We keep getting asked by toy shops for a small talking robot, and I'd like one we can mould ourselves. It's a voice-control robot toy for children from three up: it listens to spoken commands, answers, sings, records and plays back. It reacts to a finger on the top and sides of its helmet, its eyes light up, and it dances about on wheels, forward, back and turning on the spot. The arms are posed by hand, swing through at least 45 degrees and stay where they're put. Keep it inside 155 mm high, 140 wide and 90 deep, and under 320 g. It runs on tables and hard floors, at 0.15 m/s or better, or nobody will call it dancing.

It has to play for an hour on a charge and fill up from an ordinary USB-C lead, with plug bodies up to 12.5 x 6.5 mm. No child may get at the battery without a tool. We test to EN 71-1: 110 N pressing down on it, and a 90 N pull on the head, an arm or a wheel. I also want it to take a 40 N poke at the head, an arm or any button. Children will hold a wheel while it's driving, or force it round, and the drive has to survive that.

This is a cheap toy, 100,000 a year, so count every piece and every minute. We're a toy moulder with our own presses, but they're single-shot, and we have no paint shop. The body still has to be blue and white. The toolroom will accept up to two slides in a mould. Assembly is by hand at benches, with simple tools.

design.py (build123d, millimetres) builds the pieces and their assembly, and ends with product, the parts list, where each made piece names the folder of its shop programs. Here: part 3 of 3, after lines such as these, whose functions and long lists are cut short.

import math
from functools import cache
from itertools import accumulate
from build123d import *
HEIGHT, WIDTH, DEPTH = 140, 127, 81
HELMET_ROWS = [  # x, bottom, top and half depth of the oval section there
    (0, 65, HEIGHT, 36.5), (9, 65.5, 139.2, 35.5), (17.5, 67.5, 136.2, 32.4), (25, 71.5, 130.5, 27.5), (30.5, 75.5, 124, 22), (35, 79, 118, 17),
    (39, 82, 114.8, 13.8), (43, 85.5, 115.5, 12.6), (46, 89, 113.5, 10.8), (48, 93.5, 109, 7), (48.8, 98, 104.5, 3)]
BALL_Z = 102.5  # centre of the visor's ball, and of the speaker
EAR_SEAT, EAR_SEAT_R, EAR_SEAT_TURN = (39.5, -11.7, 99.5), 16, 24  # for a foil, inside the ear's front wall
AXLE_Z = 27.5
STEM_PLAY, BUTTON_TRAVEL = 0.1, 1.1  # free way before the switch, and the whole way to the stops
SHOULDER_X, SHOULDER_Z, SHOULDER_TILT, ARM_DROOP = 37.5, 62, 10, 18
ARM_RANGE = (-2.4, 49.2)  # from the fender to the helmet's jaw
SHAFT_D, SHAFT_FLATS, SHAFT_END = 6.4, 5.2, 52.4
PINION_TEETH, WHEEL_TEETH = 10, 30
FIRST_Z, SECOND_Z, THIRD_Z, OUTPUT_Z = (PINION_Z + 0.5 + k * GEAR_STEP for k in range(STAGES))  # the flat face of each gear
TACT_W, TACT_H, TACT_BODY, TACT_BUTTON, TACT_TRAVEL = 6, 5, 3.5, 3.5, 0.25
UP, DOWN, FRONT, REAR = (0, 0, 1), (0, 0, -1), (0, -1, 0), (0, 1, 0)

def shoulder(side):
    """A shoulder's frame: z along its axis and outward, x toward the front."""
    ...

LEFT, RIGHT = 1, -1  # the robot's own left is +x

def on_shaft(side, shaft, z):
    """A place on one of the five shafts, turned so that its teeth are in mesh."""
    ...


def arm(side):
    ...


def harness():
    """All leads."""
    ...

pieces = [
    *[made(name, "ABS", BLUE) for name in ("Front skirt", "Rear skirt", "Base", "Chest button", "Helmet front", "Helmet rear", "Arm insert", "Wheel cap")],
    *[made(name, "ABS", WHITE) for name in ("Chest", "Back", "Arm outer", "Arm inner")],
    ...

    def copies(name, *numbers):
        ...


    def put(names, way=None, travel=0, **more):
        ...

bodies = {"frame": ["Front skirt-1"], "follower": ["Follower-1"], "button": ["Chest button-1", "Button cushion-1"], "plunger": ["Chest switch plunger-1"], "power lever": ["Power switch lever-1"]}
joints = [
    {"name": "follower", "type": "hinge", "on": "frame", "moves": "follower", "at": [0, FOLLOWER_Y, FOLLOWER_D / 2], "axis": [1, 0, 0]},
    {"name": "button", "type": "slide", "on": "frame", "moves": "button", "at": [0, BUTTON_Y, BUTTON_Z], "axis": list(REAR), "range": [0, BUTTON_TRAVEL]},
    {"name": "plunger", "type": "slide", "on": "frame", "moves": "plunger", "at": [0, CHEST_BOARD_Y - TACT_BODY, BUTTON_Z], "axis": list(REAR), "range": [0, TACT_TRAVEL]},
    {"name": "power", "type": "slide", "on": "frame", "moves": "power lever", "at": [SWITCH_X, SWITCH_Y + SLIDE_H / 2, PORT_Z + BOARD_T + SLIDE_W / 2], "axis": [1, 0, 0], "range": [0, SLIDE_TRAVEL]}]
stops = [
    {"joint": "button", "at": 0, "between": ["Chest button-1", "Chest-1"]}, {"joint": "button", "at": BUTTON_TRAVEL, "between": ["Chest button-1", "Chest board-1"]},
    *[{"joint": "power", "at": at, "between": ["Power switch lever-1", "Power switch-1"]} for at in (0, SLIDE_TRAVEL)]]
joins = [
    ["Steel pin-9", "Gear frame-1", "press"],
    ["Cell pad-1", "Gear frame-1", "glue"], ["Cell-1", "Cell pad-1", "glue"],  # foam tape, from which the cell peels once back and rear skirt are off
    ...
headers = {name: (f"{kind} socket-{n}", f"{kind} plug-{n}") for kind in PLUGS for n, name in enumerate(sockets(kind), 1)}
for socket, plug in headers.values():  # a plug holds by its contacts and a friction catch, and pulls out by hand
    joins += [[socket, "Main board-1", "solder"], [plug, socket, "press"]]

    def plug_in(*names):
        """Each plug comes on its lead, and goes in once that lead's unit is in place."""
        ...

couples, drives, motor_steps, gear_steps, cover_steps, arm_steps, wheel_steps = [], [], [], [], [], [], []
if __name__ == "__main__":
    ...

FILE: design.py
    for n, (side, word) in enumerate(((LEFT, "left"), (RIGHT, "right")), 1):
        out, far_side = (side, 0, 0), (-side, 0, 0)
        first, second, third = copies("Compound gear", n, n + 2, n + 4)
        pins = copies("Steel pin", *range(4 * n - 3, 4 * n + 1))
        train = {  # from the motor to the wheel
            f"{word} rotor": [f"Motor pinion-{n}", f"Motor shaft-{n}"], f"{word} first gear": [first], f"{word} second gear": [second], f"{word} third gear": [third],
            # the rim turns on the clutch only in overload, so that they are one body here
            f"{word} wheel": [f"{name}-{n}" for name in ("Output gear", "Wheel clutch", "Wheel rim", "Tyre", "Wheel cap")] + [f"Screw-{20 + n}"]}
        bodies |= train
        shafts = list(train)
        joints += [{"name": name, "type": "hinge", "on": "frame", "moves": name, "at": [round(v, 3) for v in on_shaft(side, k, THIRD_Z).position], "axis": [1, 0, 0]} for k, name in enumerate(shafts)]
        couples += [{"follows": fast, "drive": slow, "ratio": -WHEEL_TEETH / PINION_TEETH, "between": [train[fast][0], train[slow][0]]} for fast, slow in zip(shafts[-2::-1], shafts[:0:-1])]
        # on 3.7 V behind its bridge the motor idles at 7100 rpm, and stalls at 1.75 mN m and 0.53 A; 81 to 1, and 90% in each of four stages
        drives.append({"joint": f"{word} wheel", "by": [f"Motor-{n}", f"Motor shaft-{n}"], "rated": 0.023, "peak": 0.09, "speed": 520})
        joins += [[copy, "Gear frame-1", "press"] for copy in pins]
        joins += [[f"Motor pinion-{n}", f"Motor shaft-{n}", "press"], [f"Wheel cap-{n}", f"Wheel rim-{n}", "snap"]]
        motor_steps += [put([f"Motor-{n}", f"Motor shaft-{n}"], far_side, 45), put(f"Motor pinion-{n}", out, 12)]
        gear_steps += [put(pins, out, 26), *[put(copy, out, 16) for copy in (first, second, third, f"Output gear-{n}")]]
        cover_steps += [put(f"Gear cover-{n}", out, 40), put(copies("Screw", *range(3 * n - 2, 3 * n + 1)), out, 10)]
        wheel_steps += [
            {"group": f"{word} wheel", "steps": [put(f"Wheel rim-{n}"), put(f"Tyre-{n}", out, 14), put(f"Wheel clutch-{n}", out, 12)]},
            put(f"@{word} wheel", out, 14), put(f"Screw-{20 + n}", out, 10), put(f"Wheel cap-{n}", out, 14)]

        limb = [f"{name}-{n}" for name in ("Arm inner", "Arm insert", "Arm outer", "Friction ring", "Shoulder flange")] + [f"Screw-{22 + n}"]
        pivot, outward = list(shoulder(side).origin), shoulder(side).z_dir
        bodies[f"{word} arm"] = limb
        joints.append({"name": f"{word} shoulder", "type": "hinge", "on": "frame", "moves": f"{word} arm", "at": pivot, "axis": list(outward * -side), "range": list(ARM_RANGE), "holds_by": [limb[3], "Chest-1"]})
        stops += [{"joint": f"{word} shoulder", "at": at, "between": [limb[0], other]} for at, other in zip(ARM_RANGE, ("Front skirt-1", "Helmet front-1"))]
        joins += [[limb[1], limb[0], "glue"], [limb[2], limb[1], "glue"]]
        arm_steps += [
            {"group": f"{word} arm", "steps": [put(limb[0]), *[put(copy, outward, 12) for copy in limb[1:3]], *[put(copy, -outward, 10) for copy in limb[3:]]]},
            put(f"@{word} arm", REAR, 40, turn={"at": pivot, "axis": list(outward * -side), "angle": 90 + ARM_DROOP})]

    order = [
        put("Front skirt-1"),
        {"group": "chest", "steps": [
            put("Chest-1"), put(["Chest button-1", "Indicator lens-1"], REAR, 20), put("Button cushion-1", REAR, 12),
            {"group": "microphone", "steps": [put("Microphone boot-1"), put("Microphone-1", REAR, 6)]}, put("@microphone", REAR, 10),
            {"group": "chest board", "steps": [put("Chest board-1"), put(["Chest switch-1", "Chest switch plunger-1"], FRONT, 6)]}, put("@chest board", REAR, 35),
            put(copies("Short screw", 3, 4), REAR, 8)]},
        put("@chest", FRONT, 50), put(copies("Screw", 13, 14), REAR, 10),
        {"group": "drive", "steps": [
            put("Gear frame-1"), *motor_steps, *gear_steps, *cover_steps,
            put("Follower-1", DOWN, 15), put("Steel pin-9", (1, 0, 0), 18), put("Base-1", DOWN, 15), put(copies("Screw", 7, 8), UP, 10),
            put("Cell pad-1", REAR, 10), put(["Cell-1", "Cell protection-1"], REAR, 12),
            {"group": "main board", "steps": [put("Main board-1"), put([socket for socket, _ in headers.values()], UP, 8)]}, put("@main board", UP, 10),
            put(copies("Short screw", 1, 2), UP, 8), *plug_in("left motor", "right motor")]},
        put("@drive", REAR, 80), *plug_in("chest"), *arm_steps,
        {"group": "head", "steps": [
            put("Helmet front-1"), put(copies("Touch foil", 1, 2), REAR, 15), put("Crown foil-1", DOWN, 5),
            {"group": "face", "steps": [put("Visor-1"), put(["Left eye lens-1", "Right eye lens-1"], REAR, 20)]}, put("@face", FRONT, 25),
            put("Eye mask-1", REAR, 30), put("Eye board-1", REAR, 20), put(copies("Long screw", 1, 2), REAR, 14),
            {"group": "back of head", "steps": [
                put("Helmet rear-1"), put(["Speaker-1", "Speaker cone-1"], FRONT, 35), put("Speaker strap-1", FRONT, 30), put(copies("Short screw", 5, 6), FRONT, 8)]},
            put("@back of head", REAR, 20), put(copies("Screw", 9, 10, 11, 12), REAR, 40)]},
        put("@head", REAR, 60), *plug_in("head", "speaker", "cell"),  # from behind, while the whole rear is open; the load stays off until the port lead is in
        {"group": "rear skirt", "steps": [
            put("Rear skirt-1"),
            {"group": "port board", "steps": [put("Port board-1"), put("USB socket-1", UP, 6), put(["Power switch-1", "Power switch lever-1"], UP, 6)]},
            put("@port board", FRONT, 40)]},
        put("@rear skirt", REAR, 50), put(copies("Screw", 15, 16, 17, 18), REAR, 40), *plug_in("port"),
        put("Back-1", REAR, 45), put(copies("Screw", 19, 20), REAR, 40),
        *wheel_steps]

    product = {
        "name": "Voice-control toy robot",
        "yearly": 100000,
        "pieces": {name: entry for group in pieces for name, entry in group.items()},
        "bodies": bodies, "joins": joins, "joints": joints, "stops": stops, "couples": couples, "drives": drives,
        "followers": [{"joint": "plunger", "between": ["Chest switch plunger-1", "Button cushion-1"], "toward": -1}],
        "bends": [["Button cushion-1", "Chest switch plunger-1"]],
        "rolls": {"along": list(FRONT), "wheels": [["left wheel", "Tyre-1"], ["right wheel", "Tyre-2"], ["follower", "Follower-1"]]},
        # Rails. VBUS: 5 V, 0.3 A from the USB-C socket, by the port lead to the charger on the main board, which lights the red lamp beside the socket until the cell is full.
        #   VBAT: 3.7 V from the protected cell by the cell lead and a 1.5 A fuse; the charger reads the cell's thermistor by that lead's third wire.
        #   VSYS: 3.7 V behind the load switch, which cuts all but the charger: two H-bridges of 1 A and the amplifier, 0.4 A in a dance and 1.2 A while both motors start.
        #     The slide switch (port lead) turns it on. While VBUS is there the controller sleeps with all loads off, so that the charge can end.
        #   3.3 V, 0.1 A from its regulator: controller, memory, lamps and touch sensors, and through a filter the microphone.
        # Left and right motor: bridges A and B, 0.12 A running and 0.53 A stalled each, by a red and a black lead. The bridge brakes; there are no encoders.
        #   The controller keeps both off under 3.2 V.
        # Speaker: amplifier, two leads through the neck. Head lead, eight ways through the neck: 3.3 V, ground, three outputs for the eyes, three inputs from the touch sensors.
        # Touch foils: one short lead each to a sensor on the eye board. Microphone (with a return of its own), chest button (stop and record) and indicator: the chest lead.
        "cables": harness(),
        "order": order,
        "show": [
            {"move": {"left shoulder": 45, "right shoulder": 45}, "seconds": 0.8},
            {"move": {"button": BUTTON_TRAVEL}, "seconds": 0.2}, {"move": {"button": 0}, "seconds": 0.2}, {"light": True, "seconds": 0.4},
            *[{"move": {"roll": mm}, "seconds": seconds} for mm, seconds in ((200, 1.2), (120, 0.6), (180, 0.5), (0, 1.2))],
            {"move": {"left shoulder": 0, "right shoulder": 0}, "seconds": 0.8}],
        "spec": {"size": [WIDTH, DEPTH, HEIGHT], "grams": 270,
                 "volts": 3.7, "watts": 1.5, "run_hours": 1, "work": [{"drive": "button", "by": "finger", "out": "plunger", "travel": TACT_TRAVEL, "newtons": 1.6}],
                 "loads": [  # EN 71-1: 110 N of compression and 90 N of pull; and a child's push on helmet, arm and button
                     {"on": "Helmet front-1", "newtons": 110, "way": list(DOWN), "at": [0, -2, HEIGHT]},
                     {"on": "Helmet front-1", "newtons": 90, "way": list(UP), "at": [0, -2, HEIGHT]},
                     {"on": "Helmet front-1", "newtons": 40, "way": [1, 0, 0], "at": [-HELMET_ROWS[-1][0], -1, EAR_SEAT[2]]},
                     {"on": "Helmet rear-1", "newtons": 40, "way": list(FRONT), "at": [0, HELMET_ROWS[0][3], BALL_Z]},
                     {"on": "Arm inner-1", "newtons": 90, "way": list(shoulder(LEFT).z_dir), "at": list(shoulder(LEFT).origin)},
                     {"on": "Arm outer-1", "newtons": 90, "way": list(shoulder(LEFT).z_dir), "at": list((arm(LEFT) * Pos(20, 0, 0)).position)},
                     {"on": "Wheel rim-1", "newtons": 90, "way": [1, 0, 0], "at": [SHAFT_END, 0, AXLE_Z]},
                     {"joint": "left shoulder", "newtons": 40}, {"joint": "button", "newtons": 40}]},
    }
